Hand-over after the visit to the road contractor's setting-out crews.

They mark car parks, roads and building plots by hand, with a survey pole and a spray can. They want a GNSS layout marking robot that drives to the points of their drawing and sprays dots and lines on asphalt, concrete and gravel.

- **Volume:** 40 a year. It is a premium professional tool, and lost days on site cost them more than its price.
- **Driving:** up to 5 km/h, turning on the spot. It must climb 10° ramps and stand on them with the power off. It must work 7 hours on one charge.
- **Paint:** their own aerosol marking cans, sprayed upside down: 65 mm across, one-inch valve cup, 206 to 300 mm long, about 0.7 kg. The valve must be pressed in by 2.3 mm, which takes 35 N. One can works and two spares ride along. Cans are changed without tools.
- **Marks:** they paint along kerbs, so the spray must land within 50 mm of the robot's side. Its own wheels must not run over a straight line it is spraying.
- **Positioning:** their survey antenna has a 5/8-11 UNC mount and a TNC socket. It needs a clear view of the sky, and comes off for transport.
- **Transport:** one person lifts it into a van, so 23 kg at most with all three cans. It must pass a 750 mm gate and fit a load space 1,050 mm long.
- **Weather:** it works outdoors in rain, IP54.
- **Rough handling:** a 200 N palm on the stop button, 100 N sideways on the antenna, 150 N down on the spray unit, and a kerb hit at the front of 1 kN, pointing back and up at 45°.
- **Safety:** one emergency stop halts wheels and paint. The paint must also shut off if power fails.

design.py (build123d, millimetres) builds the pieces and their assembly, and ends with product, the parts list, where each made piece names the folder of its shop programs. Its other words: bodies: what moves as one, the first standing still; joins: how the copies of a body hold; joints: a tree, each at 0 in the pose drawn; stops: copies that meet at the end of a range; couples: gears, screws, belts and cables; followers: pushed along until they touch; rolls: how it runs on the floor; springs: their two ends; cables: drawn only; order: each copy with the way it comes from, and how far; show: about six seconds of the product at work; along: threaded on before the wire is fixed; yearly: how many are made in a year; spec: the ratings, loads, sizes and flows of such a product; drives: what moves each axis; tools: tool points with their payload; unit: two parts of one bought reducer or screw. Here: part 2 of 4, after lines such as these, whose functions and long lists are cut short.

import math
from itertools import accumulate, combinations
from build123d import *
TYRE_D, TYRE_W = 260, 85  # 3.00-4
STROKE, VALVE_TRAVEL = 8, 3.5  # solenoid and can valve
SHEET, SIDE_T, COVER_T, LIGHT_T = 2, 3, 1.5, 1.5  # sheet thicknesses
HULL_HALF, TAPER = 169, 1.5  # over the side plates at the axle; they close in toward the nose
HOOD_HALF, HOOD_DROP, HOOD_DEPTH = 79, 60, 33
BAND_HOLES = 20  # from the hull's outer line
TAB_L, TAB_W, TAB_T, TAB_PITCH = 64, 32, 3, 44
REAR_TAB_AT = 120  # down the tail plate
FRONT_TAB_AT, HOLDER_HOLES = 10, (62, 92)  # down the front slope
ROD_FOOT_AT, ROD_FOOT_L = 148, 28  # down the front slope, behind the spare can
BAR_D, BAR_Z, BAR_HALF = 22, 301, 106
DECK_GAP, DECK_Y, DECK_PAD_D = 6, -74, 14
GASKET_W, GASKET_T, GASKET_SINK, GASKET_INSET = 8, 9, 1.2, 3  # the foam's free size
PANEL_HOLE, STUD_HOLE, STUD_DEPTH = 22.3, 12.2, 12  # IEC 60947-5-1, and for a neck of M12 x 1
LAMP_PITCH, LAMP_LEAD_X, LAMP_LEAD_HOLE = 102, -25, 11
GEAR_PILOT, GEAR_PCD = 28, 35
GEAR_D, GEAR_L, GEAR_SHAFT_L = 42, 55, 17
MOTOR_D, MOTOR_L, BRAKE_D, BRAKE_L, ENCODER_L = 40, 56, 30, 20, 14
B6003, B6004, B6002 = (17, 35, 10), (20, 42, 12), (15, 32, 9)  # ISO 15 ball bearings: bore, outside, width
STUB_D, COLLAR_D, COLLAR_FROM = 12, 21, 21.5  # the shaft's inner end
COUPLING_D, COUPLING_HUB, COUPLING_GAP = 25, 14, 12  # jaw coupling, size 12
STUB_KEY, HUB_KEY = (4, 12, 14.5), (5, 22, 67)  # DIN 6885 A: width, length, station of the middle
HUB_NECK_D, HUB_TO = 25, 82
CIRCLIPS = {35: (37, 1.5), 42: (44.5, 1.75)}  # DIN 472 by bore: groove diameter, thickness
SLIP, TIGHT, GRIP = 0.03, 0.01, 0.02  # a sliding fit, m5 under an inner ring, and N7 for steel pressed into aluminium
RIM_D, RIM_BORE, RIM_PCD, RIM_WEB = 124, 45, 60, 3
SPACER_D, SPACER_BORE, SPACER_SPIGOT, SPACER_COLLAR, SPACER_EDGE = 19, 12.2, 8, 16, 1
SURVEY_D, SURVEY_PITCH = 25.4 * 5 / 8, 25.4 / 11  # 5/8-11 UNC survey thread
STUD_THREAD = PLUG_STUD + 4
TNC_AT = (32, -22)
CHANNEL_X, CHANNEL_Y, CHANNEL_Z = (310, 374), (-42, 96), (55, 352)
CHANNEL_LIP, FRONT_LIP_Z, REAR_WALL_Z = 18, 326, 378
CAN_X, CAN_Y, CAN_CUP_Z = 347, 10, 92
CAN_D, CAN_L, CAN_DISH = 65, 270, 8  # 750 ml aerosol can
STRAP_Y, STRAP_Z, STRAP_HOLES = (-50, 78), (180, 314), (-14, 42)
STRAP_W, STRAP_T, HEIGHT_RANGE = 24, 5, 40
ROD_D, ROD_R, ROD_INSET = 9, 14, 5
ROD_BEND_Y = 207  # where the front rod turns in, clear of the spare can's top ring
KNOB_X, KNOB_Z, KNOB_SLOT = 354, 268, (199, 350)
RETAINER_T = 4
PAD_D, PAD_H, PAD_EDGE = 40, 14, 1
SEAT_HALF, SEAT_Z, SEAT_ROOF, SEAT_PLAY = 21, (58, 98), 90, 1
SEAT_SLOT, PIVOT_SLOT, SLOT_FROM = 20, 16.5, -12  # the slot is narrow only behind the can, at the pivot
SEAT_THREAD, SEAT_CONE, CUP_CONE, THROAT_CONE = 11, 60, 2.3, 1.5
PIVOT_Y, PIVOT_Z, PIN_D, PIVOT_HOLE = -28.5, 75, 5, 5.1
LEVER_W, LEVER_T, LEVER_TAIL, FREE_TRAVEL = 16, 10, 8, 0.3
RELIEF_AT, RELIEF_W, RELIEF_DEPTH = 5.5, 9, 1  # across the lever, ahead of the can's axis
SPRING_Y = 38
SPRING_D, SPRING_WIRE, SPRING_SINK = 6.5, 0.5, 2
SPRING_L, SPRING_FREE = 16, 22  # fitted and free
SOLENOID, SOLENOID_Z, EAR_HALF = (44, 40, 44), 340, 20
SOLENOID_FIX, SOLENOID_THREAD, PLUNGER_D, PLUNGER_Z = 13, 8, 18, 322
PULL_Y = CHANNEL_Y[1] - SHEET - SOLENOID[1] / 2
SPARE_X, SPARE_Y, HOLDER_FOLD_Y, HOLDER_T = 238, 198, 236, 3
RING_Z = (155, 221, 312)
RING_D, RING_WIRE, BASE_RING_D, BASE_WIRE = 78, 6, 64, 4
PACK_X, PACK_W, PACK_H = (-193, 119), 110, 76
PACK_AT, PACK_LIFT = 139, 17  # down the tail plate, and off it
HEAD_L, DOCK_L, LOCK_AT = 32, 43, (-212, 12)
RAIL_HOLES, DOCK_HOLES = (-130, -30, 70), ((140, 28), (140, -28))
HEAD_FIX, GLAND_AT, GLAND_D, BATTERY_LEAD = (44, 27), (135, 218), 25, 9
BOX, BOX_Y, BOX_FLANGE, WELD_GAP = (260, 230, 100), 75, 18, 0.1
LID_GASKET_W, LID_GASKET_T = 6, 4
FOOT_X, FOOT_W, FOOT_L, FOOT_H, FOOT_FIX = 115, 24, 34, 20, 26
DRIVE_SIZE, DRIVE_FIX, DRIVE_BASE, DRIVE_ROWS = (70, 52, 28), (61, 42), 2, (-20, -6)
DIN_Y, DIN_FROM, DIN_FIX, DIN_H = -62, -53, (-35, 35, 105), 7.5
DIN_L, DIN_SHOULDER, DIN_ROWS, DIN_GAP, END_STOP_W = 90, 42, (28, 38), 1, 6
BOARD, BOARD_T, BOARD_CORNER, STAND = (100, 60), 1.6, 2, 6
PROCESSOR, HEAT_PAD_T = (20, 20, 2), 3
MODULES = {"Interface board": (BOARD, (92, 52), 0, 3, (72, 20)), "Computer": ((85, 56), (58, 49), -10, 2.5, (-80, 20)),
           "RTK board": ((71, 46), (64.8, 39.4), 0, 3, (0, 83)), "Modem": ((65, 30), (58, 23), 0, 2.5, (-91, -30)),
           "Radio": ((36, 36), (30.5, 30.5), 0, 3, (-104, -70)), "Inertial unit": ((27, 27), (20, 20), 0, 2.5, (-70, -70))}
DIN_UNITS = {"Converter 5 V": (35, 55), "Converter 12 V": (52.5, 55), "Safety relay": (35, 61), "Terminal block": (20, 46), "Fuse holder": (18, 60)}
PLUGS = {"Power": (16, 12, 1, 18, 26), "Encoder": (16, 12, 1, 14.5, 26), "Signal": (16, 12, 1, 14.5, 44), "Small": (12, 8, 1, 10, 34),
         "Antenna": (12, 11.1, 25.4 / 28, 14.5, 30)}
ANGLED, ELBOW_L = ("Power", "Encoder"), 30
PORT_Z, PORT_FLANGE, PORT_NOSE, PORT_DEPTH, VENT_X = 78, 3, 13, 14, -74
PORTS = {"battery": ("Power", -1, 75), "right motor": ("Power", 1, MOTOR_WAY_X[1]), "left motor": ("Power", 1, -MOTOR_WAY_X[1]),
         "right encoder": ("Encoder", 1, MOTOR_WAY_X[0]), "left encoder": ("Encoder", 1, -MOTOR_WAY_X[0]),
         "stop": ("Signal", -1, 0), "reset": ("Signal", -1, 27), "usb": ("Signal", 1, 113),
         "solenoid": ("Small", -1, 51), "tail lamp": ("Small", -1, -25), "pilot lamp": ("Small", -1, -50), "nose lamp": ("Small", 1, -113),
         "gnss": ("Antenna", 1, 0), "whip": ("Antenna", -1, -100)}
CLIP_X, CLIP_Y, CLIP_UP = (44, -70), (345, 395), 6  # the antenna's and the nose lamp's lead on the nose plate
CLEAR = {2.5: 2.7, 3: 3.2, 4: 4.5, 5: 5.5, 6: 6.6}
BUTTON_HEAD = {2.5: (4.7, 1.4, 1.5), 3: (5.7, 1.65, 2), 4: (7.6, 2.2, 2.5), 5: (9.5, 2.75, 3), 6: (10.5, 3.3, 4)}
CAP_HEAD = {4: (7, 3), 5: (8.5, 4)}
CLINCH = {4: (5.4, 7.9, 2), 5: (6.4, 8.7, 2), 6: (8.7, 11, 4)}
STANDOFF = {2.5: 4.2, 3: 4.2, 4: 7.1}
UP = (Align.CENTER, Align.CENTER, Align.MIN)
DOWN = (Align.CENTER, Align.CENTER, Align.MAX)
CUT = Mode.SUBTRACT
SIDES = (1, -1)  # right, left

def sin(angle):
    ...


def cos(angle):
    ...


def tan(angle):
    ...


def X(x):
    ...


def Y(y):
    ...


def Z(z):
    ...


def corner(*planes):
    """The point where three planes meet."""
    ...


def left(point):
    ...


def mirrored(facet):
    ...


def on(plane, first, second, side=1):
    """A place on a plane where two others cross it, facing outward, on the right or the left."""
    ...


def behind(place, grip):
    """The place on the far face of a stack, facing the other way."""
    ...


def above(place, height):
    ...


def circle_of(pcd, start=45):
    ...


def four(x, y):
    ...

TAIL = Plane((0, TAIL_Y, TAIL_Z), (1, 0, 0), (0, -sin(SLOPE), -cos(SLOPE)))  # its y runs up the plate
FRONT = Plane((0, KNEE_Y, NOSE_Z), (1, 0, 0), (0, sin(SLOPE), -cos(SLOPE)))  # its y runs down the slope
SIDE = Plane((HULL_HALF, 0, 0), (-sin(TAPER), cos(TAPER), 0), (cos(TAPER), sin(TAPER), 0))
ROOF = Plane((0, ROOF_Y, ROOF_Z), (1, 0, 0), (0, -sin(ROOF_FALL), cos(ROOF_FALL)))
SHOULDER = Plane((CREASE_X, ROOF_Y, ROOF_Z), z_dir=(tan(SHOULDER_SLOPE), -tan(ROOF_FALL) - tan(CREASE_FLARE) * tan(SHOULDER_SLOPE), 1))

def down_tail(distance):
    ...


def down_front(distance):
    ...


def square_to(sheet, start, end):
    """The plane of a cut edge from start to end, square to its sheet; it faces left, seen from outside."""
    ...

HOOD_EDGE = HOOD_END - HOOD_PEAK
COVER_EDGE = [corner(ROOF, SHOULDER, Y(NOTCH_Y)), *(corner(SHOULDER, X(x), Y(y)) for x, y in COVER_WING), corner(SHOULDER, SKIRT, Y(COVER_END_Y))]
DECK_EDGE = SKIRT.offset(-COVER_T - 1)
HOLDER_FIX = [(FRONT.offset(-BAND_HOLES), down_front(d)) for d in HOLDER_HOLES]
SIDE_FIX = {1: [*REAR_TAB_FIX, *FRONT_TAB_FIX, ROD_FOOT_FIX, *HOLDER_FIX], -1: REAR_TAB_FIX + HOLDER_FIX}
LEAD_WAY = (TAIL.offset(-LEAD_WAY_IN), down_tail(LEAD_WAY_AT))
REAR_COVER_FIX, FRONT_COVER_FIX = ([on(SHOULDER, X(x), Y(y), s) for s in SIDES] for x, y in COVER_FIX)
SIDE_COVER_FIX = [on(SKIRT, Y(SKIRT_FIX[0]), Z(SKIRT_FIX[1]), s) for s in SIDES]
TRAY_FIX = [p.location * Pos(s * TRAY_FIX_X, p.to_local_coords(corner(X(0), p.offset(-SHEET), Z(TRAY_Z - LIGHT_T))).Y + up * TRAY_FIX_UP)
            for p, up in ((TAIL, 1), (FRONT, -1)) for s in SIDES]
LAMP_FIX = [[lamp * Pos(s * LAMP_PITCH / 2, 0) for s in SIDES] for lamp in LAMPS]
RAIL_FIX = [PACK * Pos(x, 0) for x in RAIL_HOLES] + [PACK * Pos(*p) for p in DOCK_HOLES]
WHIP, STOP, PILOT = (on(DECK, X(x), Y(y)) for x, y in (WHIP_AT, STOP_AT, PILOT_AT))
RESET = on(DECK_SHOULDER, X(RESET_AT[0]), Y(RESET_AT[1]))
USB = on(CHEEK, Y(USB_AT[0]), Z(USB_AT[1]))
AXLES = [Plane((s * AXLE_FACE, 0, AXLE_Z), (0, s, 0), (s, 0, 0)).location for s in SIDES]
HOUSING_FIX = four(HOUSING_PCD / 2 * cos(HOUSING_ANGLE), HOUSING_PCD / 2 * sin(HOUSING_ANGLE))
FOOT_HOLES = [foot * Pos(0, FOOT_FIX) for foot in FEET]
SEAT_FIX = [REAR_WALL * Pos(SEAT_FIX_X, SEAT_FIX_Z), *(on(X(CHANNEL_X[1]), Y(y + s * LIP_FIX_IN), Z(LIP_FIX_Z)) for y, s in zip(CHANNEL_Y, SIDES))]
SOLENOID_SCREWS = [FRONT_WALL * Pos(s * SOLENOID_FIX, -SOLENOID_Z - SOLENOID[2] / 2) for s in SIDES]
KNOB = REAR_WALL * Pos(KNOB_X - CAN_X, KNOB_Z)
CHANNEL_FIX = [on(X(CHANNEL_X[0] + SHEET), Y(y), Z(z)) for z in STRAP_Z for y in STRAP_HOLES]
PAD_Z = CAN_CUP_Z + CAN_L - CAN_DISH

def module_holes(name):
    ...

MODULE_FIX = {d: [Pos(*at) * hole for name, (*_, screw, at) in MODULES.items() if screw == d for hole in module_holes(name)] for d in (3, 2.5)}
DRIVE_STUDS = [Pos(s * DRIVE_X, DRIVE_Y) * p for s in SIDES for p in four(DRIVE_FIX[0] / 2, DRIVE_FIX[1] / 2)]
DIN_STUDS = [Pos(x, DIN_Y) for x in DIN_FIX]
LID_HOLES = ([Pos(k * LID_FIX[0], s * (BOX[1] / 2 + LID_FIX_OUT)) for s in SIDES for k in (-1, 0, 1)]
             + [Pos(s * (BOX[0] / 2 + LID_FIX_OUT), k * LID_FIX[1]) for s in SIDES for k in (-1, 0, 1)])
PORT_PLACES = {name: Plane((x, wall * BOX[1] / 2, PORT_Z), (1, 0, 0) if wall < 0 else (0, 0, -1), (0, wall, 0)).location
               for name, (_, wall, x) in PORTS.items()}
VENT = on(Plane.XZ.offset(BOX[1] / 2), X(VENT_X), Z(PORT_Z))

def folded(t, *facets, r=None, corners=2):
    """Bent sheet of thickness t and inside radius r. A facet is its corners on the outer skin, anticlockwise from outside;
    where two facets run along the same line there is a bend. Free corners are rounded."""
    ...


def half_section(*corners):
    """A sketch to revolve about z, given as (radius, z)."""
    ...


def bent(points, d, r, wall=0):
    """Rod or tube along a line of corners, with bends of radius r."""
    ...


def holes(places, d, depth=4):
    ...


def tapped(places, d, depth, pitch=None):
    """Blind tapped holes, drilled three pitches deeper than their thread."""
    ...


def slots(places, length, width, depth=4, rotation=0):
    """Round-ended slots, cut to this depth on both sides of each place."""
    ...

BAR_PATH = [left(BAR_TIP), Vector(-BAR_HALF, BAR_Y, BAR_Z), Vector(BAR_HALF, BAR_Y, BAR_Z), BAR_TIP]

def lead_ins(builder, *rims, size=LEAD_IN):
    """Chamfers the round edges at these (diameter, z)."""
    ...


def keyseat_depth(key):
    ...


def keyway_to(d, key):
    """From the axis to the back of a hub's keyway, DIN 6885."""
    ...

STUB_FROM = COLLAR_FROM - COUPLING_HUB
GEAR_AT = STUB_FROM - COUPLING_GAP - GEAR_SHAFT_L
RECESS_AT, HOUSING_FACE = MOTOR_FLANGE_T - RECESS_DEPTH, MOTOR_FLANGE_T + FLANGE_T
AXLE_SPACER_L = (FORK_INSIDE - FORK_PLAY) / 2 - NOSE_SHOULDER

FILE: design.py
def make_axle_spacer():
    """Its spigot is pressed into the inner ring, so that it stays with the wheel; its chamfer leads the wheel into the fork."""
    spigot = B6002[0] + TIGHT
    with BuildPart() as spacer:
        revolve(half_section((SPACER_BORE / 2, -SPACER_SPIGOT), (spigot / 2, -SPACER_SPIGOT), (spigot / 2, 0), (SPACER_D / 2, 0),
                             (SPACER_D / 2, AXLE_SPACER_L), (SPACER_BORE / 2, AXLE_SPACER_L)))
        lead_ins(spacer, (spigot, -SPACER_SPIGOT), (SPACER_BORE, AXLE_SPACER_L))
        lead_ins(spacer, (SPACER_D, AXLE_SPACER_L), size=SPACER_EDGE)
    return spacer.part


# ================================================================ spray unit and spare holders, about the robot's origin
def make_can_channel():
    (x0, x1), (y0, y1), (z0, z1) = CHANNEL_X, CHANNEL_Y, CHANNEL_Z
    ear0, ear1, ear_z = CAN_X - EAR_HALF, CAN_X + EAR_HALF, SOLENOID_Z + SOLENOID[2]
    with BuildPart() as channel:
        add(folded(SHEET, [(x0, y1, z0), (x0, y0, z0), (x0, y0, z1), (x0, y1, z1)],
                   [(x0, y0, z0), (x1, y0, z0), (x1, y0, REAR_WALL_Z), (x0 + 30, y0, REAR_WALL_Z), (x0 + 10, y0, z1), (x0, y0, z1)],
                   [(x1, y1, z0), (x0, y1, z0), (x0, y1, z1), (ear0, y1, z1), (ear0, y1, ear_z), (ear1, y1, ear_z), (ear1, y1, FRONT_LIP_Z),
                    (x1, y1, FRONT_LIP_Z)],
                   [(x1, y0, z0), (x1, y0 + CHANNEL_LIP, z0), (x1, y0 + CHANNEL_LIP, REAR_WALL_Z), (x1, y0, REAR_WALL_Z)],
                   [(x1, y1 - CHANNEL_LIP, z0), (x1, y1, z0), (x1, y1, FRONT_LIP_Z), (x1, y1 - CHANNEL_LIP, FRONT_LIP_Z)]))
        holes(SEAT_FIX + SOLENOID_SCREWS, CLEAR[4], SHEET)
        slots(CHANNEL_FIX, HEIGHT_RANGE, CLEAR[5], SHEET, rotation=90)
        slots([KNOB * Pos(0, sum(KNOB_SLOT) / 2 - KNOB_Z)], KNOB_SLOT[1] - KNOB_SLOT[0], CLEAR[6], SHEET, rotation=90)
    return channel.part


def make_can_retainer():
    """Slides in the rear wall's slot and holds down a can of 206 to 300 against the lever."""
    x0, x1, y, top = KNOB_X - 18, KNOB_X + 15, CHANNEL_Y[0] + SHEET, PAD_Z + PAD_H + RETAINER_T
    with BuildPart() as retainer:
        add(folded(RETAINER_T, [(x0, y, KNOB_Z - 24), (x1, y, KNOB_Z - 24), (x1, y, top), (x0, y, top)],
                   [(x0, y, top), (x1, y, top), (x1, CAN_Y + 12, top), (x0, CAN_Y + 12, top)], r=RETAINER_T + 1, corners=5))
        holes([KNOB], CLINCH[6][0], SHEET + RETAINER_T)
        holes([Pos(CAN_X, CAN_Y, top)], CLEAR[4], RETAINER_T)
    return retainer.part


def make_can_pad():
    """Sits in the dish of the can's base."""
    with BuildPart() as pad:
        Cylinder(PAD_D / 2, PAD_H, align=UP)
        lead_ins(pad, (PAD_D, 0), (PAD_D, PAD_H), size=PAD_EDGE)
        holes([Pos()], 4, PAD_H)
    return pad.part


SEAT_OUT = CHANNEL_X[1] - SHEET - CAN_X
SEAT_ENDS = (CHANNEL_Y[0] + SHEET - CAN_Y, CHANNEL_Y[1] - SHEET - SEAT_PLAY - CAN_Y)
SEAT_TAPS = [Pos(-CAN_X, -CAN_Y) * above(p, -SHEET) for p in SEAT_FIX]
CUP_D, SEAT_THROAT, PULL_HOLE, SPRING_POCKET = 33.4, 24, 6, 7.5
LEVER_TOP = PIVOT_Z + LEVER_T / 2
SPRING_Z = LEVER_TOP - SPRING_SINK


def make_nozzle_seat():
    """About the can's axis. Takes the one-inch valve cup; two cones lead cup and nozzle in, and the throat runs right through.
    The lever swings in its slot, and its pin runs in the acetal."""
    (z0, z1), (rear, front) = SEAT_Z, SEAT_ENDS
    cup, throat, steep = CUP_D / 2, SEAT_THROAT / 2, 1 / tan(SEAT_CONE / 2)
    with BuildPart() as seat:
        with BuildSketch(Z(z0)), Locations((-SEAT_HALF, rear)):
            RectangleRounded(SEAT_HALF + SEAT_OUT, front - rear, 3, align=(Align.MIN, Align.MIN))
        extrude(amount=z1 - z0)
        with BuildSketch(Z(z0)) as slot:
            Rectangle(PIVOT_SLOT, 2 * front)
            with Locations((0, front)):
                SlotCenterToCenter(2 * (front - SLOT_FROM), SEAT_SLOT, 90)
        extrude(slot.sketch, SEAT_ROOF - z0, mode=CUT)
        revolve(half_section((0, z0), (throat, z0), (throat, CAN_CUP_Z - THROAT_CONE * steep), (throat + THROAT_CONE, CAN_CUP_Z), (cup, CAN_CUP_Z),
                             (cup, z1 - CUP_CONE * steep), (cup + CUP_CONE, z1), (0, z1)), mode=CUT)
        holes([Pos(0, PULL_Y - CAN_Y, z1)], PULL_HOLE, z1 - SEAT_ROOF)
        holes([Pos(0, SPRING_Y - CAN_Y, SEAT_ROOF)], SPRING_POCKET, SPRING_Z + SPRING_L - SEAT_ROOF)
        holes([on(X(0), Y(PIVOT_Y - CAN_Y), Z(PIVOT_Z))], PIVOT_HOLE, SEAT_OUT)
        tapped(SEAT_TAPS, 4, SEAT_THREAD)
    return seat.part


LEVER_L = PULL_Y - PIVOT_Y + 2 * LEVER_TAIL
SPOUT_HOLE, SPOUT_CONE = 10, 1.5


def make_trigger_lever():
    """About its pivot. The relief makes it press the nozzle on the can's axis, with a leverage of 2.5; a countersink leads the spout in."""
    with BuildPart() as lever:
        with BuildSketch(), Locations((0, LEVER_L / 2 - LEVER_TAIL)):
            RectangleRounded(LEVER_W, LEVER_L, 3)
        extrude(amount=LEVER_T / 2, both=True)
        holes([Pos(0, CAN_Y - PIVOT_Y)], SPOUT_HOLE, LEVER_T)
        lead_ins(lever, (SPOUT_HOLE, LEVER_T / 2), size=SPOUT_CONE)
        with Locations((0, CAN_Y - PIVOT_Y + RELIEF_AT, LEVER_T / 2)):
            Box(LEVER_W, RELIEF_W, RELIEF_DEPTH, align=DOWN, mode=CUT)
        holes([Pos(0, PULL_Y - PIVOT_Y)], PULL_HOLE, LEVER_T)
        holes([Pos(0, SPRING_Y - PIVOT_Y, LEVER_T / 2)], SPRING_POCKET, SPRING_SINK)
        holes([Rot(0, 90, 0)], PIN_D - GRIP, LEVER_W)
    return lever.part


def make_return_spring():
    with BuildPart() as spring:
        Cylinder(SPRING_D / 2, SPRING_L, align=UP)
        holes([Pos()], SPRING_D - 2 * SPRING_WIRE, SPRING_L)
    return spring.part


ROD_X, ROD_SIDE = CHANNEL_X[0] - STRAP_T - ROD_D / 2, SIDE.offset(TAB_T + ROD_D / 2)
ROD_ENDS = (STRAP_HOLES[0] - 10, STRAP_HOLES[1] + 10)
REAR_ROD = [Vector(p) for p in ((ROD_X, ROD_ENDS[0], STRAP_Z[1]), (ROD_X, -60, STRAP_Z[1]), corner(ROD_SIDE, TAIL.offset(-ROD_INSET), down_tail(62)),
                                corner(ROD_SIDE, TAIL.offset(-ROD_INSET), down_tail(156)), (ROD_X, -150, 208), (ROD_X, ROD_ENDS[0], STRAP_Z[0] - 4))]
FRONT_ROD = [Vector(p) for p in ((ROD_X, ROD_ENDS[1], STRAP_Z[1]), (ROD_X, ROD_BEND_Y, STRAP_Z[1]),
                                 corner(ROD_SIDE, FRONT.offset(-ROD_INSET), Z(STRAP_Z[1])),
                                 corner(ROD_SIDE, FRONT.offset(-ROD_INSET), Z(144)), (ROD_X, 150, 124), (ROD_X, ROD_ENDS[1], STRAP_Z[0] + 7))]


def make_rear_rod():
    return bent(REAR_ROD, ROD_D, ROD_R)


def make_front_rod():
    return bent(FRONT_ROD, ROD_D, ROD_R)


def make_rod_strap():
    """Joins the two rods' ends; the channel is screwed to it."""
    with BuildPart() as strap:
        with BuildSketch():
            with Locations((sum(STRAP_Y) / 2, 0)):
                RectangleRounded(STRAP_Y[1] - STRAP_Y[0], STRAP_W, 4)
            with Locations(*[(y, 0) for y in STRAP_HOLES]):
                Circle(2.5, mode=CUT)
        extrude(amount=STRAP_T)
    return strap.part


def rod_tab(length, screws):
    """Welded under a rod and screwed to the side plate."""
    with BuildPart() as tab:
        with BuildSketch():
            with Locations((0, TAB_W / 2 - BAND_HOLES)):
                RectangleRounded(length, TAB_W, 4)
            with GridLocations(TAB_PITCH, 0, screws, 1):
                Circle(CLEAR[6] / 2, mode=CUT)
        extrude(amount=TAB_T / 2, both=True)
    return tab.part


def make_rod_tab():
    return rod_tab(TAB_L, 2)


def make_rod_foot():
    return rod_tab(ROD_FOOT_L, 1)


def holder_bracket(side):
    """A foot on the side plate and a web that carries the spare can's three rings."""
    skin = SIDE.offset(HOLDER_T)
    root = corner(skin, Y(HOLDER_FOLD_Y), Z(0))
    reach = Vector(SPARE_X, SPARE_Y) - root
    web = Plane(root, reach, reach.cross(Vector(0, 0, 1)))
    edge, toe = reach.length - RING_D / 2, reach.length - BASE_RING_D / 2
    low, high, base, top = 193, 245, RING_Z[0], RING_Z[-1] + 8
    foot = [corner(skin, Y(y), Z(z)) for y, z in ((HOLDER_FOLD_Y, low), (HOLDER_FOLD_Y + 10, low), (284, 247), (266, 259), (HOLDER_FOLD_Y + 10, high),
                                                  (HOLDER_FOLD_Y, high))]
    outline = ((0, low), (0, high), (12, high), (edge - 16, top), (edge, top), (edge, base + 5), (toe, base), (toe, base - 7), (edge - 12, base - 7),
               (12, low))
    with BuildPart() as bracket:
        add(folded(HOLDER_T, foot, [web.from_local_coords(p) for p in outline], r=HOLDER_T + 1, corners=1))
        holes([on(skin, *p) for p in HOLDER_FIX], CLEAR[6])
        holes([web.location * Pos(toe, base)], BASE_WIRE + 0.3)
        holes([web.location * Pos(edge, z) for z in RING_Z[1:]], RING_WIRE + 0.3)
        if side < 0:
            mirror(about=Plane.YZ, mode=Mode.REPLACE)
    return bracket.part


def make_right_holder_bracket():
    return holder_bracket(1)


def make_left_holder_bracket():
    return holder_bracket(-1)


def make_can_ring():
    with BuildPart() as ring:
        Torus(RING_D / 2, RING_WIRE / 2)
    return ring.part


def make_base_ring():
    with BuildPart() as ring:
        Torus(BASE_RING_D / 2, BASE_WIRE / 2)
    return ring.part

# ================================================================ electrics
def make_box():  # its four corners and mitres are welded shut and dressed flat; drawn as folded
    """A tub with an outward flange for the lid's gasket. Its floor carries all the electrics, and spreads their heat."""
    top, sides = BOX[2], []
    for turn, (half, out) in zip(range(0, 360, 90), [(BOX[0] / 2, BOX[1] / 2), (BOX[1] / 2, BOX[0] / 2)] * 2):
        end, mitre = half - LIGHT_T - WELD_GAP, half - LIGHT_T - 2 * WELD_GAP
        under, reach = top - LIGHT_T, BOX_FLANGE + LIGHT_T
        wall = [(-end, -out, 0), (end, -out, 0), (end, -out, under), (-end, -out, under)]
        flange = [(-mitre - LIGHT_T, -out, under), (mitre + LIGHT_T, -out, under), (mitre + reach, -out - BOX_FLANGE, under),
                  (-mitre - reach, -out - BOX_FLANGE, under)]
        sides += [[Vector(p).rotate(Axis.Z, turn) for p in facet] for facet in (wall, flange)]
    with BuildPart() as box:
        add(folded(LIGHT_T, [(i * BOX[0] / 2, j * BOX[1] / 2, 0) for i, j in ((1, 1), (1, -1), (-1, -1), (-1, 1))], *sides, r=SHEET, corners=1))
        for d, places in MODULE_FIX.items():
            holes(places, STANDOFF[d])
        holes(DRIVE_STUDS + DIN_STUDS, 4)
        holes([above(p, top) for p in LID_HOLES], STANDOFF[4])
        for name, (kind, *_) in PORTS.items():
            holes([PORT_PLACES[name]], PLUGS[kind][0] + 0.2)
        holes([VENT], STUD_HOLE)
    return box.part


def make_box_foot():
    """Welded to the box's wall, which lies at y = 0; its screw stands clear of the flange."""
    x = FOOT_W / 2
    with BuildPart() as foot:
        add(folded(SHEET, [(x, 0, 0), (-x, 0, 0), (-x, FOOT_L, 0), (x, FOOT_L, 0)],
                   [(-x, 0, 0), (x, 0, 0), (x, 0, FOOT_H), (-x, 0, FOOT_H)], corners=3))
        holes([Pos(0, FOOT_FIX)], CLEAR[5])
    return foot.part


def make_box_lid():
    """Screwed down on twelve standoffs, which set the gasket's squeeze."""
    with BuildPart() as lid:
        with BuildSketch():
            RectangleRounded(BOX[0] + 2 * BOX_FLANGE, BOX[1] + 2 * BOX_FLANGE, 6)
            with Locations(*LID_HOLES):
                Circle(2.5, mode=CUT)
        extrude(amount=LIGHT_T)
    return lid.part


def make_interface_board():
    """Times the spray, switches the lamps and reads the stop circuit."""
    with BuildPart() as board:
        with BuildSketch():
            RectangleRounded(*BOARD, BOARD_CORNER)
            with Locations(*module_holes("Interface board")):
                Circle(CLEAR[3] / 2, mode=CUT)
        extrude(amount=BOARD_T)
    return board.part


# ================================================================ bought parts: fasteners and bearings
def hexagon(across_flats, z, height, mode=Mode.ADD):
    with BuildSketch(Z(z)) as outline:
        RegularPolygon(across_flats / 2, 6, major_radius=False)
    extrude(outline.sketch, height, mode=mode)


def shank(d, length):
    return (0, -length), (0.4 * d, -length), (d / 2, 0.1 * d - length), (d / 2, 0)


def make_button_screw(d, length):
    head, height, key = BUTTON_HEAD[d]
    with BuildPart() as screw:
        revolve(half_section(*shank(d, length), (head / 2, 0), (head / 2, 0.15 * height), (0.45 * head, 0.4 * height), (0.22 * head, height),
                             (0, height)))
        hexagon(key, height, -0.6 * height, CUT)
    return screw.part


def make_cap_screw(d, length):
    head, key = CAP_HEAD[d]
    with BuildPart() as screw:
        revolve(half_section(*shank(d, length), (head / 2, 0), (head / 2, d), (0, d)))
        hexagon(key, d, -0.55 * d, CUT)
    return screw.part


SET_SCREW_L = 6


def make_set_screw():
    with BuildPart() as screw:
        revolve(half_section(*shank(4, SET_SCREW_L), (0, 0)))
        hexagon(2, 0, -1.5, CUT)
    return screw.part


AXLE_BOLT_L = 130


def make_axle_bolt():
    with BuildPart() as bolt:
        revolve(half_section(*shank(12, AXLE_BOLT_L), (0, 0)))
        hexagon(18, 0, 7.5)
    return bolt.part


def make_nut(d, across_flats, height, collar=0):
    with BuildPart() as nut:
        hexagon(across_flats, 0, height)
        if collar:
            Cylinder(0.45 * across_flats, height + collar, align=UP)
        holes([Pos()], d, height + collar)
    return nut.part


def make_washer(bore, outside, thickness):
    with BuildPart() as washer:
        Cylinder(outside / 2, thickness, align=UP)
        holes([Pos()], bore, thickness)
    return washer.part


def make_clinch_nut(d):
    neck, body, height = CLINCH[d]
    with BuildPart() as nut:
        revolve(half_section((d / 2, -0.9), (neck / 2, -0.9), (neck / 2, 0), (body / 2, 0), (body / 2, height), (d / 2, height)))
    return nut.part


def make_pin(d, length, align=UP):
    with BuildPart() as pin:
        Cylinder(d / 2, length, align=align)
    return pin.part


def make_stud(d, length):
    """Self-clinching; its head lies flush at z = 0."""
    with BuildPart() as stud:
        revolve(half_section((0, 0), *[(r, -z) for r, z in shank(d, length)[::-1]]))
    return stud.part


def make_key(key):
    with BuildPart() as part:
        with BuildSketch():
            SlotOverall(key[1], key[0], 90)
        extrude(amount=key[0])
    return part.part


def make_inner_ring(bore, outside, width):
    return make_washer(bore, bore + 0.32 * (outside - bore), width)


def make_outer_ring(bore, outside, width):
    """With its balls and seals."""
    lip, land, r = (bore + 0.32 * (outside - bore)) / 2 + 0.05, (outside - 0.34 * (outside - bore)) / 2, outside / 2
    with BuildPart() as ring:
        revolve(half_section((lip, 0.3), (land, 0.3), (land, 0), (r, 0), (r, width), (land, width), (land, width - 0.3), (lip, width - 0.3)))
    return ring.part


def make_circlip(bore):
    groove, t = CIRCLIPS[bore]
    with BuildPart() as clip:
        with BuildSketch():
            Circle(groove / 2)
            Circle(bore / 2 - 2.2, mode=CUT)
            Rectangle(bore, 8, align=(Align.MIN, Align.CENTER), mode=CUT)
        extrude(amount=t)
    return clip.part


def make_lip_seal():
    r, lip = B6003[1] / 2, HUB_NECK_D / 2
    with BuildPart() as seal:
        revolve(half_section((r, 0), (r, 7), (lip + 0.8, 7), (lip, 2), (lip + 0.6, 1), (lip + 1.8, 1), (lip + 2, 5.5), (r - 1.3, 5.5), (r - 1.3, 0)))
    return seal.part


def make_gland():  # its two halves close round the cable, and its seal as the cap is tightened; drawn whole and open
    flats, top = GLAND_D + 5, 25
    with BuildPart() as gland:
        revolve(half_section((0, -8), (GLAND_D / 2, -8), (GLAND_D / 2, 5.5), (flats / 2 - 1, 5.5), (flats / 2 - 1, top - 5),
                             (0.3 * flats, top), (0, top)))
        hexagon(flats, 0, 3.5)
        holes([Pos()], BATTERY_LEAD + 1, top)
    return gland.part


def make_grommet(bore, hole, sheet):
    """Its groove lies under z = 0."""
    lip = hole / 2 + 2.5
    with BuildPart() as grommet:
        revolve(half_section((bore / 2, 2.5), (lip - 1.5, 2.5), (lip, 1), (lip, 0), (hole / 2, 0), (hole / 2, -sheet), (lip - 1, -sheet),
                             (hole / 2 - 0.5, -sheet - 2), (bore / 2, -sheet - 2)))
    return grommet.part


def make_strip(length, width, thickness):
    with BuildPart() as strip:
        with BuildSketch():
            RectangleRounded(length, width, 1.5)
        extrude(amount=thickness)
    return strip.part


def make_cover_gasket():  # it is squeezed by a third to the deck gap, and drawn at its free thickness
    """Foam along the cover's whole rear edge, from skirt to skirt; it keeps the rain on the deck from running in under the cover."""
    roof, shoulder = (p.offset(GASKET_SINK - COVER_T) for p in (ROOF, SHOULDER))
    cuts = [square_to(SHOULDER, a, b) for a, b in zip(COVER_EDGE, COVER_EDGE[1:])]
    edges = []
    for inset in (GASKET_INSET, GASKET_INSET + GASKET_W):
        sides = [roof, *(cut.offset(inset) for cut in cuts), DECK_EDGE]
        edges.append([corner(shoulder, a, b) for a, b in zip(sides, sides[1:])])
    rear, front = (edge[0] for edge in edges)
    wing = edges[0] + edges[1][::-1]
    return folded(GASKET_T, [left(rear), rear, front, left(front)], wing, mirrored(wing), r=1, corners=0)


# ---------------------------------------------------------------- wheels
RIM_OUTSIDE = [(RIM_D / 2, 32), (RIM_D / 2 - 2, 29), (50.5, 27), (49, 10), (44, RIM_WEB / 2)]


def make_tyre():
    """3.00-4, ribbed, with its tube."""
    r, w = TYRE_D / 2, TYRE_W / 2
    with BuildPart() as tyre:
        with BuildSketch(Plane.XZ) as section:
            with BuildLine():
                Spline((RIM_D / 2, 32), (74, 40), (90, w), (112, 36), (125, 21), (r, 0), tangents=((0.7, 0.7), (0, -1)))
                Polyline((r, 0), (50.5, 0), *RIM_OUTSIDE[2::-1])
            make_face()
            mirror(about=Plane.XZ)
            with Locations((91, 0)):
                Ellipse(31, 35, mode=CUT)
            with Locations(*[(r - sink, s * z) for z, sink in ((6.5, 0.4), (19, 4)) for s in SIDES]):
                Circle(1.6, mode=CUT)
        revolve(section.sketch, Axis.Z)
    return tyre.part


def make_rim():
    """Pressed steel rim 2.10-4, with the tube's valve."""
    half = [*RIM_OUTSIDE[:3], (49, 10), (46, 0)]
    inside = [(RIM_BORE / 2, RIM_WEB / 2), (43, RIM_WEB / 2), (47.5, 10.5), (49.2, 28.3), (RIM_D / 2 - 3, 30.5), (RIM_D / 2 - 1, 33.5)]
    with BuildPart() as rim:
        revolve(half_section(*inside, *half, *[(r, -z) for r, z in (inside + half)[-2::-1]]))
        holes(circle_of(RIM_PCD), CLEAR[6])
        with Locations(Pos(0, 47.3, 13) * Rot(32, 0, 0)):
            Cylinder(3, 22, align=UP)
        revolve(half_section((48.2, 7), (50.5, 27), (55, 27), (55, 7)), mode=CUT)
    return rim.part


# ---------------------------------------------------------------- gearmotor, about the gearhead's face
MOTOR_END = -GEAR_L - MOTOR_L
BRAKE_END = MOTOR_END - BRAKE_L
OUTLET_UP, OUTLET_W, OUTLET_L = 18, 10, 12
MOTOR_OUTLET_AT, ENCODER_OUTLET_AT = MOTOR_END - OUTLET_L / 2, BRAKE_END - ENCODER_L / 2
GEAR_KEY_AT = GEAR_SHAFT_L - COUPLING_HUB / 2


def make_gearhead():
    with BuildPart() as case:
        revolve(half_section((6.1, 2), (GEAR_PILOT / 2 - 0.01, 2), (GEAR_PILOT / 2 - 0.01, 0), (GEAR_D / 2, 0), (GEAR_D / 2, -GEAR_L), (3.1, -GEAR_L),
                             (3.1, 3 - GEAR_L),
                             (17, 3 - GEAR_L), (17, -14), (6.1, -14)))
        holes(circle_of(GEAR_PCD), 4, 9)
    return case.part


def make_gearhead_output():
    """Planet carriers and keyed shaft."""
    with BuildPart() as output:
        revolve(half_section((0, GEAR_SHAFT_L), (5.5, GEAR_SHAFT_L), (5.99, GEAR_SHAFT_L - 0.5), (5.99, -14.1), (16.5, -14.1), (16.5, 4 - GEAR_L),
                             (3.2, 4 - GEAR_L), (3.2, -39), (0, -39)))
        with Locations(on(X(STUB_D / 2 - keyseat_depth(STUB_KEY)), Y(0), Z(GEAR_KEY_AT))):
            add(make_key(STUB_KEY))
    return output.part


def make_motor_stator():
    with BuildPart() as stator:
        revolve(half_section((3.05, -GEAR_L), (MOTOR_D / 2, -GEAR_L), (MOTOR_D / 2, MOTOR_END), (3.05, MOTOR_END), (3.05, MOTOR_END + 7),
                             (12.5, MOTOR_END + 7),
                             (12.5, -GEAR_L - 7), (3.05, -GEAR_L - 7)))
        with Locations((0, OUTLET_UP, MOTOR_OUTLET_AT)):
            Box(OUTLET_W, 2 * OUTLET_UP - BRAKE_D, OUTLET_L)
    return stator.part


def make_motor_rotor():
    """With the sun pinion on its shaft."""
    with BuildPart() as rotor:
        revolve(half_section((0, -40), (3, -40), (3, -GEAR_L - 7.1), (12, -GEAR_L - 7.1), (12, MOTOR_END + 7.1), (3, MOTOR_END + 7.1),
                             (3, BRAKE_END - 9), (0, BRAKE_END - 9)))
    return rotor.part


def make_motor_brake():
    """Spring-applied, on the motor's shaft."""
    return make_washer(6.1, BRAKE_D, BRAKE_L)


def make_encoder():
    with BuildPart() as encoder:
        revolve(half_section((3.5, BRAKE_END), (BRAKE_D / 2, BRAKE_END), (BRAKE_D / 2, BRAKE_END - ENCODER_L), (0, BRAKE_END - ENCODER_L),
                             (0, BRAKE_END - 10), (3.5, BRAKE_END - 10)))
        with Locations((0, OUTLET_UP - 2, ENCODER_OUTLET_AT)):
            Box(OUTLET_W, OUTLET_W, OUTLET_L)
    return encoder.part


def jaws(z, height, *angles):
    """Sectors of an eighth of a turn, out to the coupling's rim."""
    r = COUPLING_D / 2
    with BuildSketch(Z(z)) as sectors:
        for angle in angles:
            Polygon(*[(reach * cos(angle + s * 22.5), reach * sin(angle + s * 22.5)) for reach, s in ((6.6, -1), (2 * r, -1), (2 * r, 1), (6.6, 1))],
                    align=None)
        Circle(r, mode=Mode.INTERSECT)
    extrude(sectors.sketch, height)


SET_SCREW_SEAT = on(Y(COUPLING_D / 2), X(0), Z(COUPLING_HUB / 2))


def make_coupling_hub():
    """Half of the jaw coupling, with its back at z = 0."""
    with BuildPart() as hub:
        Cylinder(COUPLING_D / 2, COUPLING_HUB, align=UP)
        holes([Pos()], STUB_D, COUPLING_HUB)
        lead_ins(hub, (STUB_D, 0), (COUPLING_D, 0))
        Box(keyway_to(STUB_D, STUB_KEY), STUB_KEY[0], COUPLING_HUB, align=(Align.MIN, Align.CENTER, Align.MIN), mode=CUT)
        holes([SET_SCREW_SEAT], 4, COUPLING_D / 2)
        jaws(COUPLING_HUB, COUPLING_GAP - 1, 45, 225)
    return hub.part


def make_coupling_spider():
    """It lets the two shafts lie 0.1 apart and a degree askew."""
    with BuildPart() as spider:
        hub = 6.6 * cos(22.5)
        with BuildSketch():
            RegularPolygon(hub, 8, major_radius=False, rotation=22.5)
        extrude(amount=COUPLING_GAP)
        jaws(0, COUPLING_GAP, 0, 90, 180, 270)
    return spider.part


# ---------------------------------------------------------------- battery, about a point on the middle line of its rail on the tail plate
def pack_section(x, grow=0):
    """The case's outline across it at x, with the grooves of its narrow sides."""
    with BuildSketch(Plane.YZ.offset(x)) as section:
        with Locations((0, PACK_LIFT + PACK_H / 2)):
            RectangleRounded(PACK_W + 2 * grow, PACK_H + 2 * grow, 11)
        with Locations(*[(s * (PACK_W / 2 + grow + 1), PACK_LIFT + z) for s in SIDES for z in (17, 48, 61)]):
            Circle(3.5, mode=CUT)
    return section.sketch


def rail_section(x, play=0):
    with BuildSketch(Plane.YZ.offset(x)) as section:
        with Locations((0, PACK_LIFT + 2)):
            Rectangle(52 + 2 * play, 3 + 2 * play, align=(Align.CENTER, Align.MIN))
        Rectangle(40 + 2 * play, PACK_LIFT + 2, align=(Align.CENTER, Align.MIN))
    return section.sketch


HEAD_PORTS = [Plane((PACK_X[0], i * HEAD_FIX[0], PACK_LIFT + PACK_H / 2 + j * HEAD_FIX[1]), z_dir=(-1, 0, 0)).location for i in SIDES for j in SIDES]
HEAD_SEATS = [above(p, 3) for p in HEAD_PORTS]
RAIL_FROM = LOCK_AT[0] - 8


def make_battery_case():
    with BuildPart() as case:
        extrude(pack_section(PACK_X[0]), PACK_X[1] - PACK_X[0])
        extrude(rail_section(PACK_X[0]), PACK_X[1] - PACK_X[0], mode=CUT)
        with BuildSketch(Plane.YZ.offset(PACK_X[0])), Locations(*[(y, PACK_LIFT + PACK_H + 1.2) for y in (-34, -26, 26, 34)]):
            Circle(2)
        extrude(amount=PACK_X[1] - PACK_X[0], mode=CUT)
        holes(HEAD_PORTS, 4, 14)
    return case.part


def make_battery_head():  # the key draws the bolt out of the rail; drawn locked and in one piece
    """With the handle, and the key switch that locks it to the rail."""
    end = PACK_X[0] - HEAD_L
    with BuildPart() as head:
        extrude(pack_section(PACK_X[0], 1), -HEAD_L)
        extrude(rail_section(PACK_X[0], 0.2), -HEAD_L, mode=CUT)
        with Locations((*LOCK_AT, PACK_LIFT - 4)):
            Cylinder(3, 12, align=UP)
        with BuildSketch(Z(PACK_LIFT + PACK_H - 24)):
            with Locations((end, 0)):
                RectangleRounded(46, PACK_W - 32, 16)
                RectangleRounded(22, PACK_W - 56, 7, mode=CUT)
        extrude(amount=20)
        with Locations((*LOCK_AT, PACK_LIFT + PACK_H)):
            Cylinder(7, 4, align=UP)
            Box(1.5, 7, 8, mode=CUT)
        with Locations((end, -12, PACK_LIFT + 26)):
            Box(3, 44, 26)
        with Locations(*[above(p, HEAD_L) for p in HEAD_PORTS]):
            CounterBoreHole(CLEAR[4] / 2, 4.2, HEAD_L - 3, HEAD_L)
    return head.part


DOCK_END = PACK_X[1] + DOCK_L
DOCK_PLUG = Vector(DOCK_END + 20, 6, PACK_LIFT + 40)
DOCK_SEATS = [on(X(DOCK_END), Y(s * 38), Z(PACK_LIFT + z)) for s in SIDES for z in (12, 64)]


def make_battery_dock():
    """Holds the contacts; the lead leaves by a moulded plug. Its tapped holes are brass inserts."""
    with BuildPart() as dock:
        extrude(pack_section(PACK_X[1], 1), DOCK_L)
        with Locations((PACK_X[1], 0, 0)):
            Box(DOCK_L, PACK_W - 24, PACK_LIFT, align=(Align.MIN, Align.CENTER, Align.MIN))
        with Locations(on(X(DOCK_END), Y(DOCK_PLUG.Y), Z(DOCK_PLUG.Z))):
            Cone(13, 8, DOCK_PLUG.X - DOCK_END, align=UP)
        holes(DOCK_SEATS, 4, 14)
        holes([Pos(*p) for p in DOCK_HOLES], 5, 12)
    return dock.part


def make_battery_rail():
    with BuildPart() as rail:
        extrude(rail_section(RAIL_FROM), PACK_X[1] - RAIL_FROM)
        holes([Pos(*LOCK_AT)], 6.1, PACK_LIFT + 6)
        holes([Pos(x, 0) for x in RAIL_HOLES], 5, 12)
    return rail.part


# ---------------------------------------------------------------- antennas, controls and lamps
def make_antenna_base():
    """Tapped 5/8-11 UNC; the TNC plug hangs beside the mast."""
    with BuildPart() as base:
        revolve(half_section((0, STUD_THREAD), (SURVEY_D / 2, STUD_THREAD), (SURVEY_D / 2, 0), (66, 0), (76, 26), (86, 28), (86, 36), (0, 36)))
        fillet([e for e in base.edges().filter_by(GeomType.CIRCLE) if abs(e.radius - 66) < 0.1], 7)
        with Locations(TNC_AT):
            Cylinder(7, 22, align=DOWN)
        with Locations(Rot(0, 0, -115) * Pos(71, 0, 14) * Rot(0, 111, 0)):
            Cylinder(5, 5, mode=CUT)
    return base.part


def make_antenna_bumper():
    with BuildPart() as bumper:
        revolve(half_section((86, 26), (95, 26), (95, 29), (90, 42), (84, 42), (84, 36), (86, 36)))
    return bumper.part


def make_radome():
    with BuildPart() as dome:
        with BuildSketch(Plane.XZ):
            with BuildLine():
                Spline((84, 42), (60, 52), (0, 60), tangents=((-0.8, 0.6), (-1, 0)))
                Polyline((0, 60), (0, 36), (84, 36), (84, 42))
            make_face()
        revolve(axis=Axis.Z)
    return dome.part


def make_stud_unit(depth, *head):
    """A unit with an M12 x 1 neck; head is its outline above the sheet."""
    with BuildPart() as unit:
        revolve(half_section((0, -depth), (6, -depth), (6, 0), *head))
    return unit.part


def make_whip():
    return make_stud_unit(STUD_DEPTH, (26, 0), (26, 4), (20, 10), (8, 15), (5, 18), (6.2, 24), (6, 84), (4, 92), (3.6, 124), (2, 128), (1.8, 238),
                          (2.8, 240), (2.8, 250), (0, 252))


def make_panel_unit(depth, *head):
    """A unit for a 22.3 hole, with an M22 x 1 neck; head is its outline above the panel."""
    with BuildPart() as unit:
        revolve(half_section((0, -depth), (10, -depth), (10, -14), (11, -14), (11, 0), *head))
    return unit.part


STOP_DEPTH, BUTTON_DEPTH, STOP_COLLAR_T = 42, 30, 3


def make_stop_button():
    return make_panel_unit(STOP_DEPTH, (13, 0), (13, 4), (10, 4), (10, 10), (16, 12), (16, 17), (12, 20), (0, 21))


def make_stop_collar():
    with BuildPart() as collar:
        with BuildSketch():
            RectangleRounded(52, 52, 6)
            Circle(PANEL_HOLE / 2, mode=CUT)
        extrude(amount=STOP_COLLAR_T)
    return collar.part


def make_pilot_lamp():
    return make_stud_unit(STUD_DEPTH, (9, 0), (9, 2), (5, 3), (3, 5), (0, 5.5))


def make_reset_button():
    return make_panel_unit(BUTTON_DEPTH, (14, 0), (14, 4), (11, 6), (10, 8), (0, 9))


def make_usb_port():
    return make_panel_unit(BUTTON_DEPTH, (19, 0), (19, 4), (16, 5), (16, 13), (13, 16), (0, 17))


LAMP_T, LAMP_BOSS = 7, 6


def make_lamp():
    """Its lead leaves by a moulded boss, which lines the hole in the sheet."""
    with BuildPart() as lamp:
        with BuildSketch():
            RectangleRounded(118, 32, 9)
        extrude(amount=LAMP_T, taper=8)
        with Locations((LAMP_LEAD_X, 0)):
            Cylinder(LAMP_LEAD_HOLE / 2 - 0.2, LAMP_BOSS, align=DOWN)
        holes([Pos(s * LAMP_PITCH / 2, 0) for s in SIDES], CLEAR[4], LAMP_T)
    return lamp.part


def make_lamp_lens():
    with BuildPart() as lens:
        with BuildSketch(Z(LAMP_T)):
            RectangleRounded(76, 20, 3)
        extrude(amount=3)
        with Locations((0, 0, LAMP_T + 0.5)), GridLocations(12, 0, 6, 1):
            Cone(5.5, 3, 4, align=UP)
    return lens.part


def make_tube_plug():  # its ribs are 0.6 over the bore and fold back as it is driven in; drawn as fitted
    with BuildPart() as plug:
        revolve(half_section((0, 3), (BAR_D / 2 - 2, 3), (BAR_D / 2, 1.5), (BAR_D / 2, 0), (7.5, 0), (7.5, -12), (6, -12), (6, 0), (0, 0)))
        with Locations(*[(0, 0, z) for z in (-4, -7, -10)]):
            add(make_washer(14, BAR_D - 2 * SHEET + 0.08, 0.8))
    return plug.part


# ---------------------------------------------------------------- cans and trigger
def make_can(length):
    """Stands on z = 0; 65 across, with a one-inch valve cup."""
    r, valve = CAN_D / 2, length - 1.5
    with BuildPart() as can:
        with BuildSketch(Plane.XZ):
            with BuildLine():
                Polyline((16.5, length - 6), (16.5, length), (2.05, length), (2.05, valve), (3.2, valve), (3.2, valve - 1.5 - VALVE_TRAVEL),
                         (0, valve - 1.5 - VALVE_TRAVEL),
                         (0, CAN_DISH), (20, CAN_DISH), (29, 0), (r, 0), (r, length - 26))
                RadiusArc((r, length - 26), (16.5, length - 6), -24)
            make_face()
        revolve(axis=Axis.Z)
    return can.part


def make_nozzle():
    """Hangs under the valve cup, which lies at z = 0."""
    button = LEVER_TOP + FREE_TRAVEL - CAN_CUP_Z
    with BuildPart() as nozzle:
        revolve(half_section((0.8, 3), (3, 3), (3, 1.5), (2, 1.5), (2, -4), (8, -4), (8, button), (3.5, button), (3, button - 16),
                             (0.8, button - 16)))
    return nozzle.part


def make_can_collar():
    """About the top of its can."""
    with BuildPart() as collar:
        revolve(half_section((CAN_D / 2, -32), (34, -32), (33.5, -12), (CAN_D / 2, -12)))
    return collar.part


def make_orange_cap():
    with BuildPart() as cap:
        revolve(half_section((32, -12), (33.5, -12), (32, 2), (25, 6), (23, 14), (0, 14), (0, 12), (21.5, 12), (23.5, 4), (30.5, 1)))
    return cap.part


def make_yellow_cap():
    with BuildPart() as cap:
        revolve(half_section((CAN_D / 2, -32), (35, -32), (34.5, 20), (31, 24), (20, 24), (18, 12), (0, 12), (0, 10), (20, 10), (22, 22),
                             (CAN_D / 2, 20)))
    return cap.part


def armature(play, stroke):
    """Half of the plunger's body, or of the room for it: a cylinder with a pole cone of 60 degrees."""
    r, foot, tip = PLUNGER_D / 2, SOLENOID_Z + 4, 2.5
    shoulder = foot + 14 + stroke
    top = shoulder + (r - tip) / tan(30)
    return [(4 + play, foot), (r + play, foot), (r + play, shoulder), (tip + play, top), (0, top)]


SOLENOID_TAPS = [on(Y(SOLENOID[1] / 2), X(s * SOLENOID_FIX), Z(SOLENOID_Z + SOLENOID[2] / 2)) for s in SIDES]


def make_solenoid():
    """About its axis, with the plug on its outer side."""
    w, d, h = SOLENOID
    with BuildPart() as solenoid:
        with Locations((0, 0, SOLENOID_Z)):
            Box(w, d, h, align=UP)
        with Locations((0, -d / 2, SOLENOID_Z + h / 2)):
            Box(w - 6, 4, h - 8, mode=CUT)
        with Locations((w / 2 + 8, 0, SOLENOID_Z + h / 2)):
            Box(16, 28, 28)
        revolve(half_section((0, SOLENOID_Z), (4.05, SOLENOID_Z), *armature(0.05, STROKE)), mode=CUT)
        holes(SOLENOID_TAPS, 4, SOLENOID_THREAD)
    return solenoid.part


def make_plunger():
    with BuildPart() as plunger:
        revolve(half_section((2, PLUNGER_Z), (4, PLUNGER_Z), *armature(0, 0), (0, PLUNGER_Z + 12), (2, PLUNGER_Z + 12)))
    return plunger.part


def make_star_knob():
    with BuildPart() as knob:
        revolve(half_section(*shank(6, 10), (7, 0), (7, 10), (0, 10)))
        with BuildSketch(Z(10)) as star:
            Circle(17)
            with PolarLocations(20, 5):
                Circle(6, mode=CUT)
            fillet(star.vertices(), 2)
        extrude(amount=10)
    return knob.part


CONNECTOR_D, CONNECTOR_L = 17, 96
TIE_SPAN = (ROD_D + CONNECTOR_D) / 2


def make_spray_connector():
    r, end = CONNECTOR_D / 2, CONNECTOR_L / 2
    half = [(0, end), (4, end), (r - 1.5, end - 8), (r - 1.5, end - 16), (r, end - 17), (r, 8), (r - 1, 7)]
    with BuildPart() as connector:
        revolve(half_section(*half, *[(x, -z) for x, z in half[::-1]]))
    return connector.part


def make_cable_tie():
    """Round the connector, and the rod above it."""
    lean = math.degrees(math.asin((CONNECTOR_D - ROD_D) / 2 / TIE_SPAN))
    with BuildPart() as tie:
        with BuildSketch():
            for grow, mode in ((1, Mode.ADD), (0, CUT)):
                big, small = CONNECTOR_D / 2 + grow, ROD_D / 2 + grow
                Circle(big, mode=mode)
                with Locations((0, TIE_SPAN)):
                    Circle(small, mode=mode)
                Polygon((big * cos(lean), big * sin(lean)), (small * cos(lean), TIE_SPAN + small * sin(lean)),
                        (-small * cos(lean), TIE_SPAN + small * sin(lean)), (-big * cos(lean), big * sin(lean)), align=None, mode=mode)
        extrude(amount=2.4, both=True)
    return tie.part


# ---------------------------------------------------------------- electronics
def make_lid_gasket():  # it is squeezed to 2.5, and drawn at its free thickness
    with BuildPart() as gasket:
        with BuildSketch():
            RectangleRounded(*[size + 2 * (SHEET + LID_GASKET_W) for size in BOX[:2]], LID_GASKET_W + 1)
            RectangleRounded(*[size + 2 * SHEET for size in BOX[:2]], 1, mode=CUT)
        extrude(amount=LID_GASKET_T / 2, both=True)
    return gasket.part


def make_socket(kind):
    """Sealed in the box's wall by its flange, which lies at z = 0; the rib in its mouth is the key."""
    d, nose, *_ = PLUGS[kind]
    with BuildPart() as socket:
        revolve(half_section((0, -PORT_DEPTH), (d / 2 - 1, -PORT_DEPTH), (d / 2 - 1, -10), (d / 2, -10), (d / 2, 0), (nose / 2, 0),
                             (nose / 2, PORT_NOSE), (nose / 2 - 1.5, PORT_NOSE), (nose / 2 - 1.5, PORT_NOSE - 6), (0, PORT_NOSE - 6)))
        hexagon(d + 3, 0, PORT_FLANGE)
        if kind != "Antenna":
            with Locations((nose / 2 - 1.5, 0, PORT_NOSE)):
                Box(2, 1, 6, align=DOWN)
    return socket.part


def make_plug(kind):  # its coupling nut turns on it; drawn in one piece
    """Stands on its socket's origin. An angled one can be hooked through the gland's hole, or the tray's."""
    _, nose, _, d, length = PLUGS[kind]
    pin, grip = nose / 2 - 1.6, PORT_NOSE + 4
    back = [(d / 2 - 1, length), (0, length)] if kind in ANGLED else [(d / 2 - 1, length - 10), (3.5, length), (0, length)]
    with BuildPart() as plug:
        revolve(half_section((0, PORT_NOSE - 5), (pin, PORT_NOSE - 5), (pin, PORT_NOSE), (nose / 2, PORT_NOSE), (nose / 2, PORT_FLANGE + 1),
                             (d / 2, PORT_FLANGE + 1), (d / 2, grip), (d / 2 - 1, grip), *back))
        if kind != "Antenna":
            with Locations((pin, 0, PORT_NOSE)):
                Box(2, 1.2, 5, align=DOWN, mode=CUT)
        if kind in ANGLED:
            with Locations(Pos(0, 0, length) * Rot(0, 90, 0)):
                Cylinder(d / 2 - 0.5, ELBOW_L, align=UP)
                Sphere(d / 2)
    return plug.part


def make_vent():
    return make_stud_unit(10, (8.5, 0), (8.5, 5), (7, 7), (0, 7))


def make_cable_clip():
    """Stands on z = 0; the lead snaps in from above and lies along y."""
    with BuildPart() as clip:
        Box(20, 20, 1.5, align=UP)
        Box(9, 10, CLIP_UP + 3.5, align=UP)
        with Locations((0, 0, CLIP_UP)):
            Box(3, 10, 4, align=UP, mode=CUT)
        holes([on(Y(0), X(0), Z(CLIP_UP))], 5.5, 5)
    return clip.part


MODULE_H, HEADER_AT, USB_H = 7, (-10, 24.5), 16


def make_module(name):
    """A bought board, with its shield can and a plug at each end."""
    (length, width), *_, screw, _ = MODULES[name]
    with BuildPart() as module:
        Box(length, width, BOARD_T, align=UP)
        Box(length / 3, width - 16, MODULE_H - 2, align=UP)
        with Locations(*[(s * (length / 2 - 4), 0) for s in SIDES]):
            Box(8, width - 16, MODULE_H, align=UP)
        holes(module_holes(name), CLEAR[screw])
    return module.part


def make_computer():
    """With its 40-way header and its stack of USB sockets; the processor is underneath."""
    (length, width), *_, screw, _ = MODULES["Computer"]
    with BuildPart() as computer:
        Box(length, width, BOARD_T, align=UP)
        Box(*PROCESSOR, align=DOWN)
        with Locations(HEADER_AT):
            Box(51, 5, MODULE_H, align=UP)
        with Locations((length / 2, 0)):
            Box(17, width - 4, BOARD_T + USB_H, align=(Align.MAX, Align.CENTER, Align.MIN))
        holes(module_holes("Computer"), CLEAR[screw])
    return computer.part


def make_servo_drive():
    length, width, height = DRIVE_SIZE
    with BuildPart() as drive:
        Box(length, width, DRIVE_BASE, align=UP)
        Box(length - 22, width, height - 8, align=UP)
        with Locations(*[(0, y) for y in DRIVE_ROWS]):
            Box(length - 26, 10, height, align=UP)
        holes(four(DRIVE_FIX[0] / 2, DRIVE_FIX[1] / 2), CLEAR[4], DRIVE_BASE)
    return drive.part


DIN_ENDS = list(accumulate((width + DIN_GAP for width, _ in DIN_UNITS.values()), initial=DIN_FROM + END_STOP_W))
DIN_TO = DIN_ENDS[-1] - DIN_GAP + END_STOP_W

def make_din_rail():
    """EN 60715, 35 x 7.5."""
    half = [(13.5, 0), (13.5, DIN_H - 1), (17.5, DIN_H - 1), (17.5, DIN_H), (12.5, DIN_H), (12.5, 1)]
    with BuildPart() as rail:
        with BuildSketch(Plane.YZ.offset(DIN_FROM)):
            Polygon(*half, *[(-y, z) for y, z in half[::-1]], align=None)
        extrude(amount=DIN_TO - DIN_FROM)
        holes([Pos(x, 0) for x in DIN_FIX], CLEAR[4], 1)
    return rail.part


def on_din_rail(width, *outline):
    """Clips on the rail, whose top lies at z = 0; outline is one half of its side."""
    half = [(17.5, 0), (17.5, -1), (16.9, -1), (17.8, -4), (19, -4), (19, 0), *outline]
    with BuildPart() as unit:
        with BuildSketch(Plane.YZ):
            Polygon(*half, *[(-y, z) for y, z in half[::-1]], align=None)
        extrude(amount=width / 2, both=True)
    return unit.part


def make_din_unit(name):
    """Its terminals are on the two shoulders."""
    width, height = DIN_UNITS[name]
    return on_din_rail(width, (DIN_L / 2, 0), (DIN_L / 2, DIN_SHOULDER), (22, DIN_SHOULDER), (22, height))


def make_end_stop():
    return on_din_rail(END_STOP_W, (22, 0), (22, 14), (10, 28))


# ================================================================ where the copies stand
def each(part, places):
    return [place * part for place in places]


def on_axles(*stations):
    """The right axle's places, then the left's."""
    return [axle * (Pos(0, 0, s) if isinstance(s, (int, float)) else s) for axle in AXLES for s in stations]


def lying_along(band, distance, lift, side):
    """A flat piece on a side plate, its x along the band and its y toward the band's inner edge."""
    place = Plane(on(SIDE.offset(lift), band.offset(-BAND_HOLES), distance, side))
    inward = (band.z_dir * -1 + place.z_dir * band.z_dir.dot(place.z_dir)).normalized()
    return Plane(place.origin, inward.cross(place.z_dir), place.z_dir).location


def toward(point, aim):
    return Plane(point, z_dir=Vector(aim) - point).location


SIDE_PLATES = [Plane((s * (HULL_HALF - SIDE_T / 2), 0, 0), (-s * sin(TAPER), cos(TAPER), 0), (cos(TAPER), s * sin(TAPER), 0)).location for s in SIDES]
# the left side has a rear tab only
TABS = [lying_along(band, at, TAB_T / 2, s) for s in SIDES for band, at in ((TAIL, down_tail(REAR_TAB_AT)), (FRONT, down_front(FRONT_TAB_AT)))][:3]
TAB_SCREWS = [on(SIDE.offset(TAB_T), *p, s) for s in SIDES for p in SIDE_FIX[s] if p not in HOLDER_FIX]
HOLDER_SCREWS = [on(SIDE.offset(HOLDER_T), *p, s) for s in SIDES for p in HOLDER_FIX]
SIDE_NUTS = [behind(on(SIDE, *p, s), SIDE_T) for s in SIDES for p in SIDE_FIX[s]]
LEAD_GROMMET = on(SIDE, *LEAD_WAY)
COVER_SCREWS = FRONT_COVER_FIX + SIDE_COVER_FIX
DECK_PADS = [above(p, -COVER_T - DECK_GAP) for p in REAR_COVER_FIX]
DECK_NUTS = [behind(p, SHEET) for p in DECK_PADS]
COWL_NUTS = [behind(p, COVER_T + SHEET) for p in FRONT_COVER_FIX]
TRAY_NUTS = [behind(p, SHEET + LIGHT_T) for p in TRAY_FIX] + [behind(p, COVER_T + LIGHT_T) for p in SIDE_COVER_FIX]
LAMP_NUTS = [behind(p, SHEET) for pair in LAMP_FIX for p in pair]
LAMP_SCREWS = [above(p, LAMP_T) for pair in LAMP_FIX for p in pair]
FLOOR_NUTS = [behind(p, LIGHT_T) for p in FOOT_HOLES]
RAIL_SCREWS = [behind(p, SHEET) for p in RAIL_FIX]
HOOD_MIDDLE = TAIL.from_local_coords((HOOD_HALF, 0, -HOOD_DEPTH / 2 - 2)) + HOOD_EDGE / 2
REFLECTORS = [Plane(p, edge, normal).location for p, edge, normal in
              ((HOOD_MIDDLE, HOOD_EDGE, TAIL.z_dir.cross(HOOD_EDGE)), (left(HOOD_MIDDLE), left(HOOD_EDGE), left(TAIL.z_dir.cross(HOOD_EDGE))))]
BAR_ENDS = [toward(tip, 2 * tip - bend) for tip, bend in ((BAR_PATH[3], BAR_PATH[2]), (BAR_PATH[0], BAR_PATH[1]))]
PANEL_NUTS = [behind(p, SHEET) for p in (STOP, RESET, USB)]

GEARS = on_axles(GEAR_AT)
GEAR_SCREWS = on_axles(*[above(p, RECESS_AT) for p in circle_of(GEAR_PCD)])
HOUSING_SCREWS = on_axles(*[above(p, HOUSING_FACE) for p in HOUSING_FIX])
COUPLING_HUBS = on_axles(STUB_FROM - COUPLING_GAP - COUPLING_HUB, behind(Pos(0, 0, COLLAR_FROM), 0))
SET_SCREWS = [hub * above(SET_SCREW_SEAT, SET_SCREW_L - (COUPLING_D - STUB_D) / 2) for hub in COUPLING_HUBS]
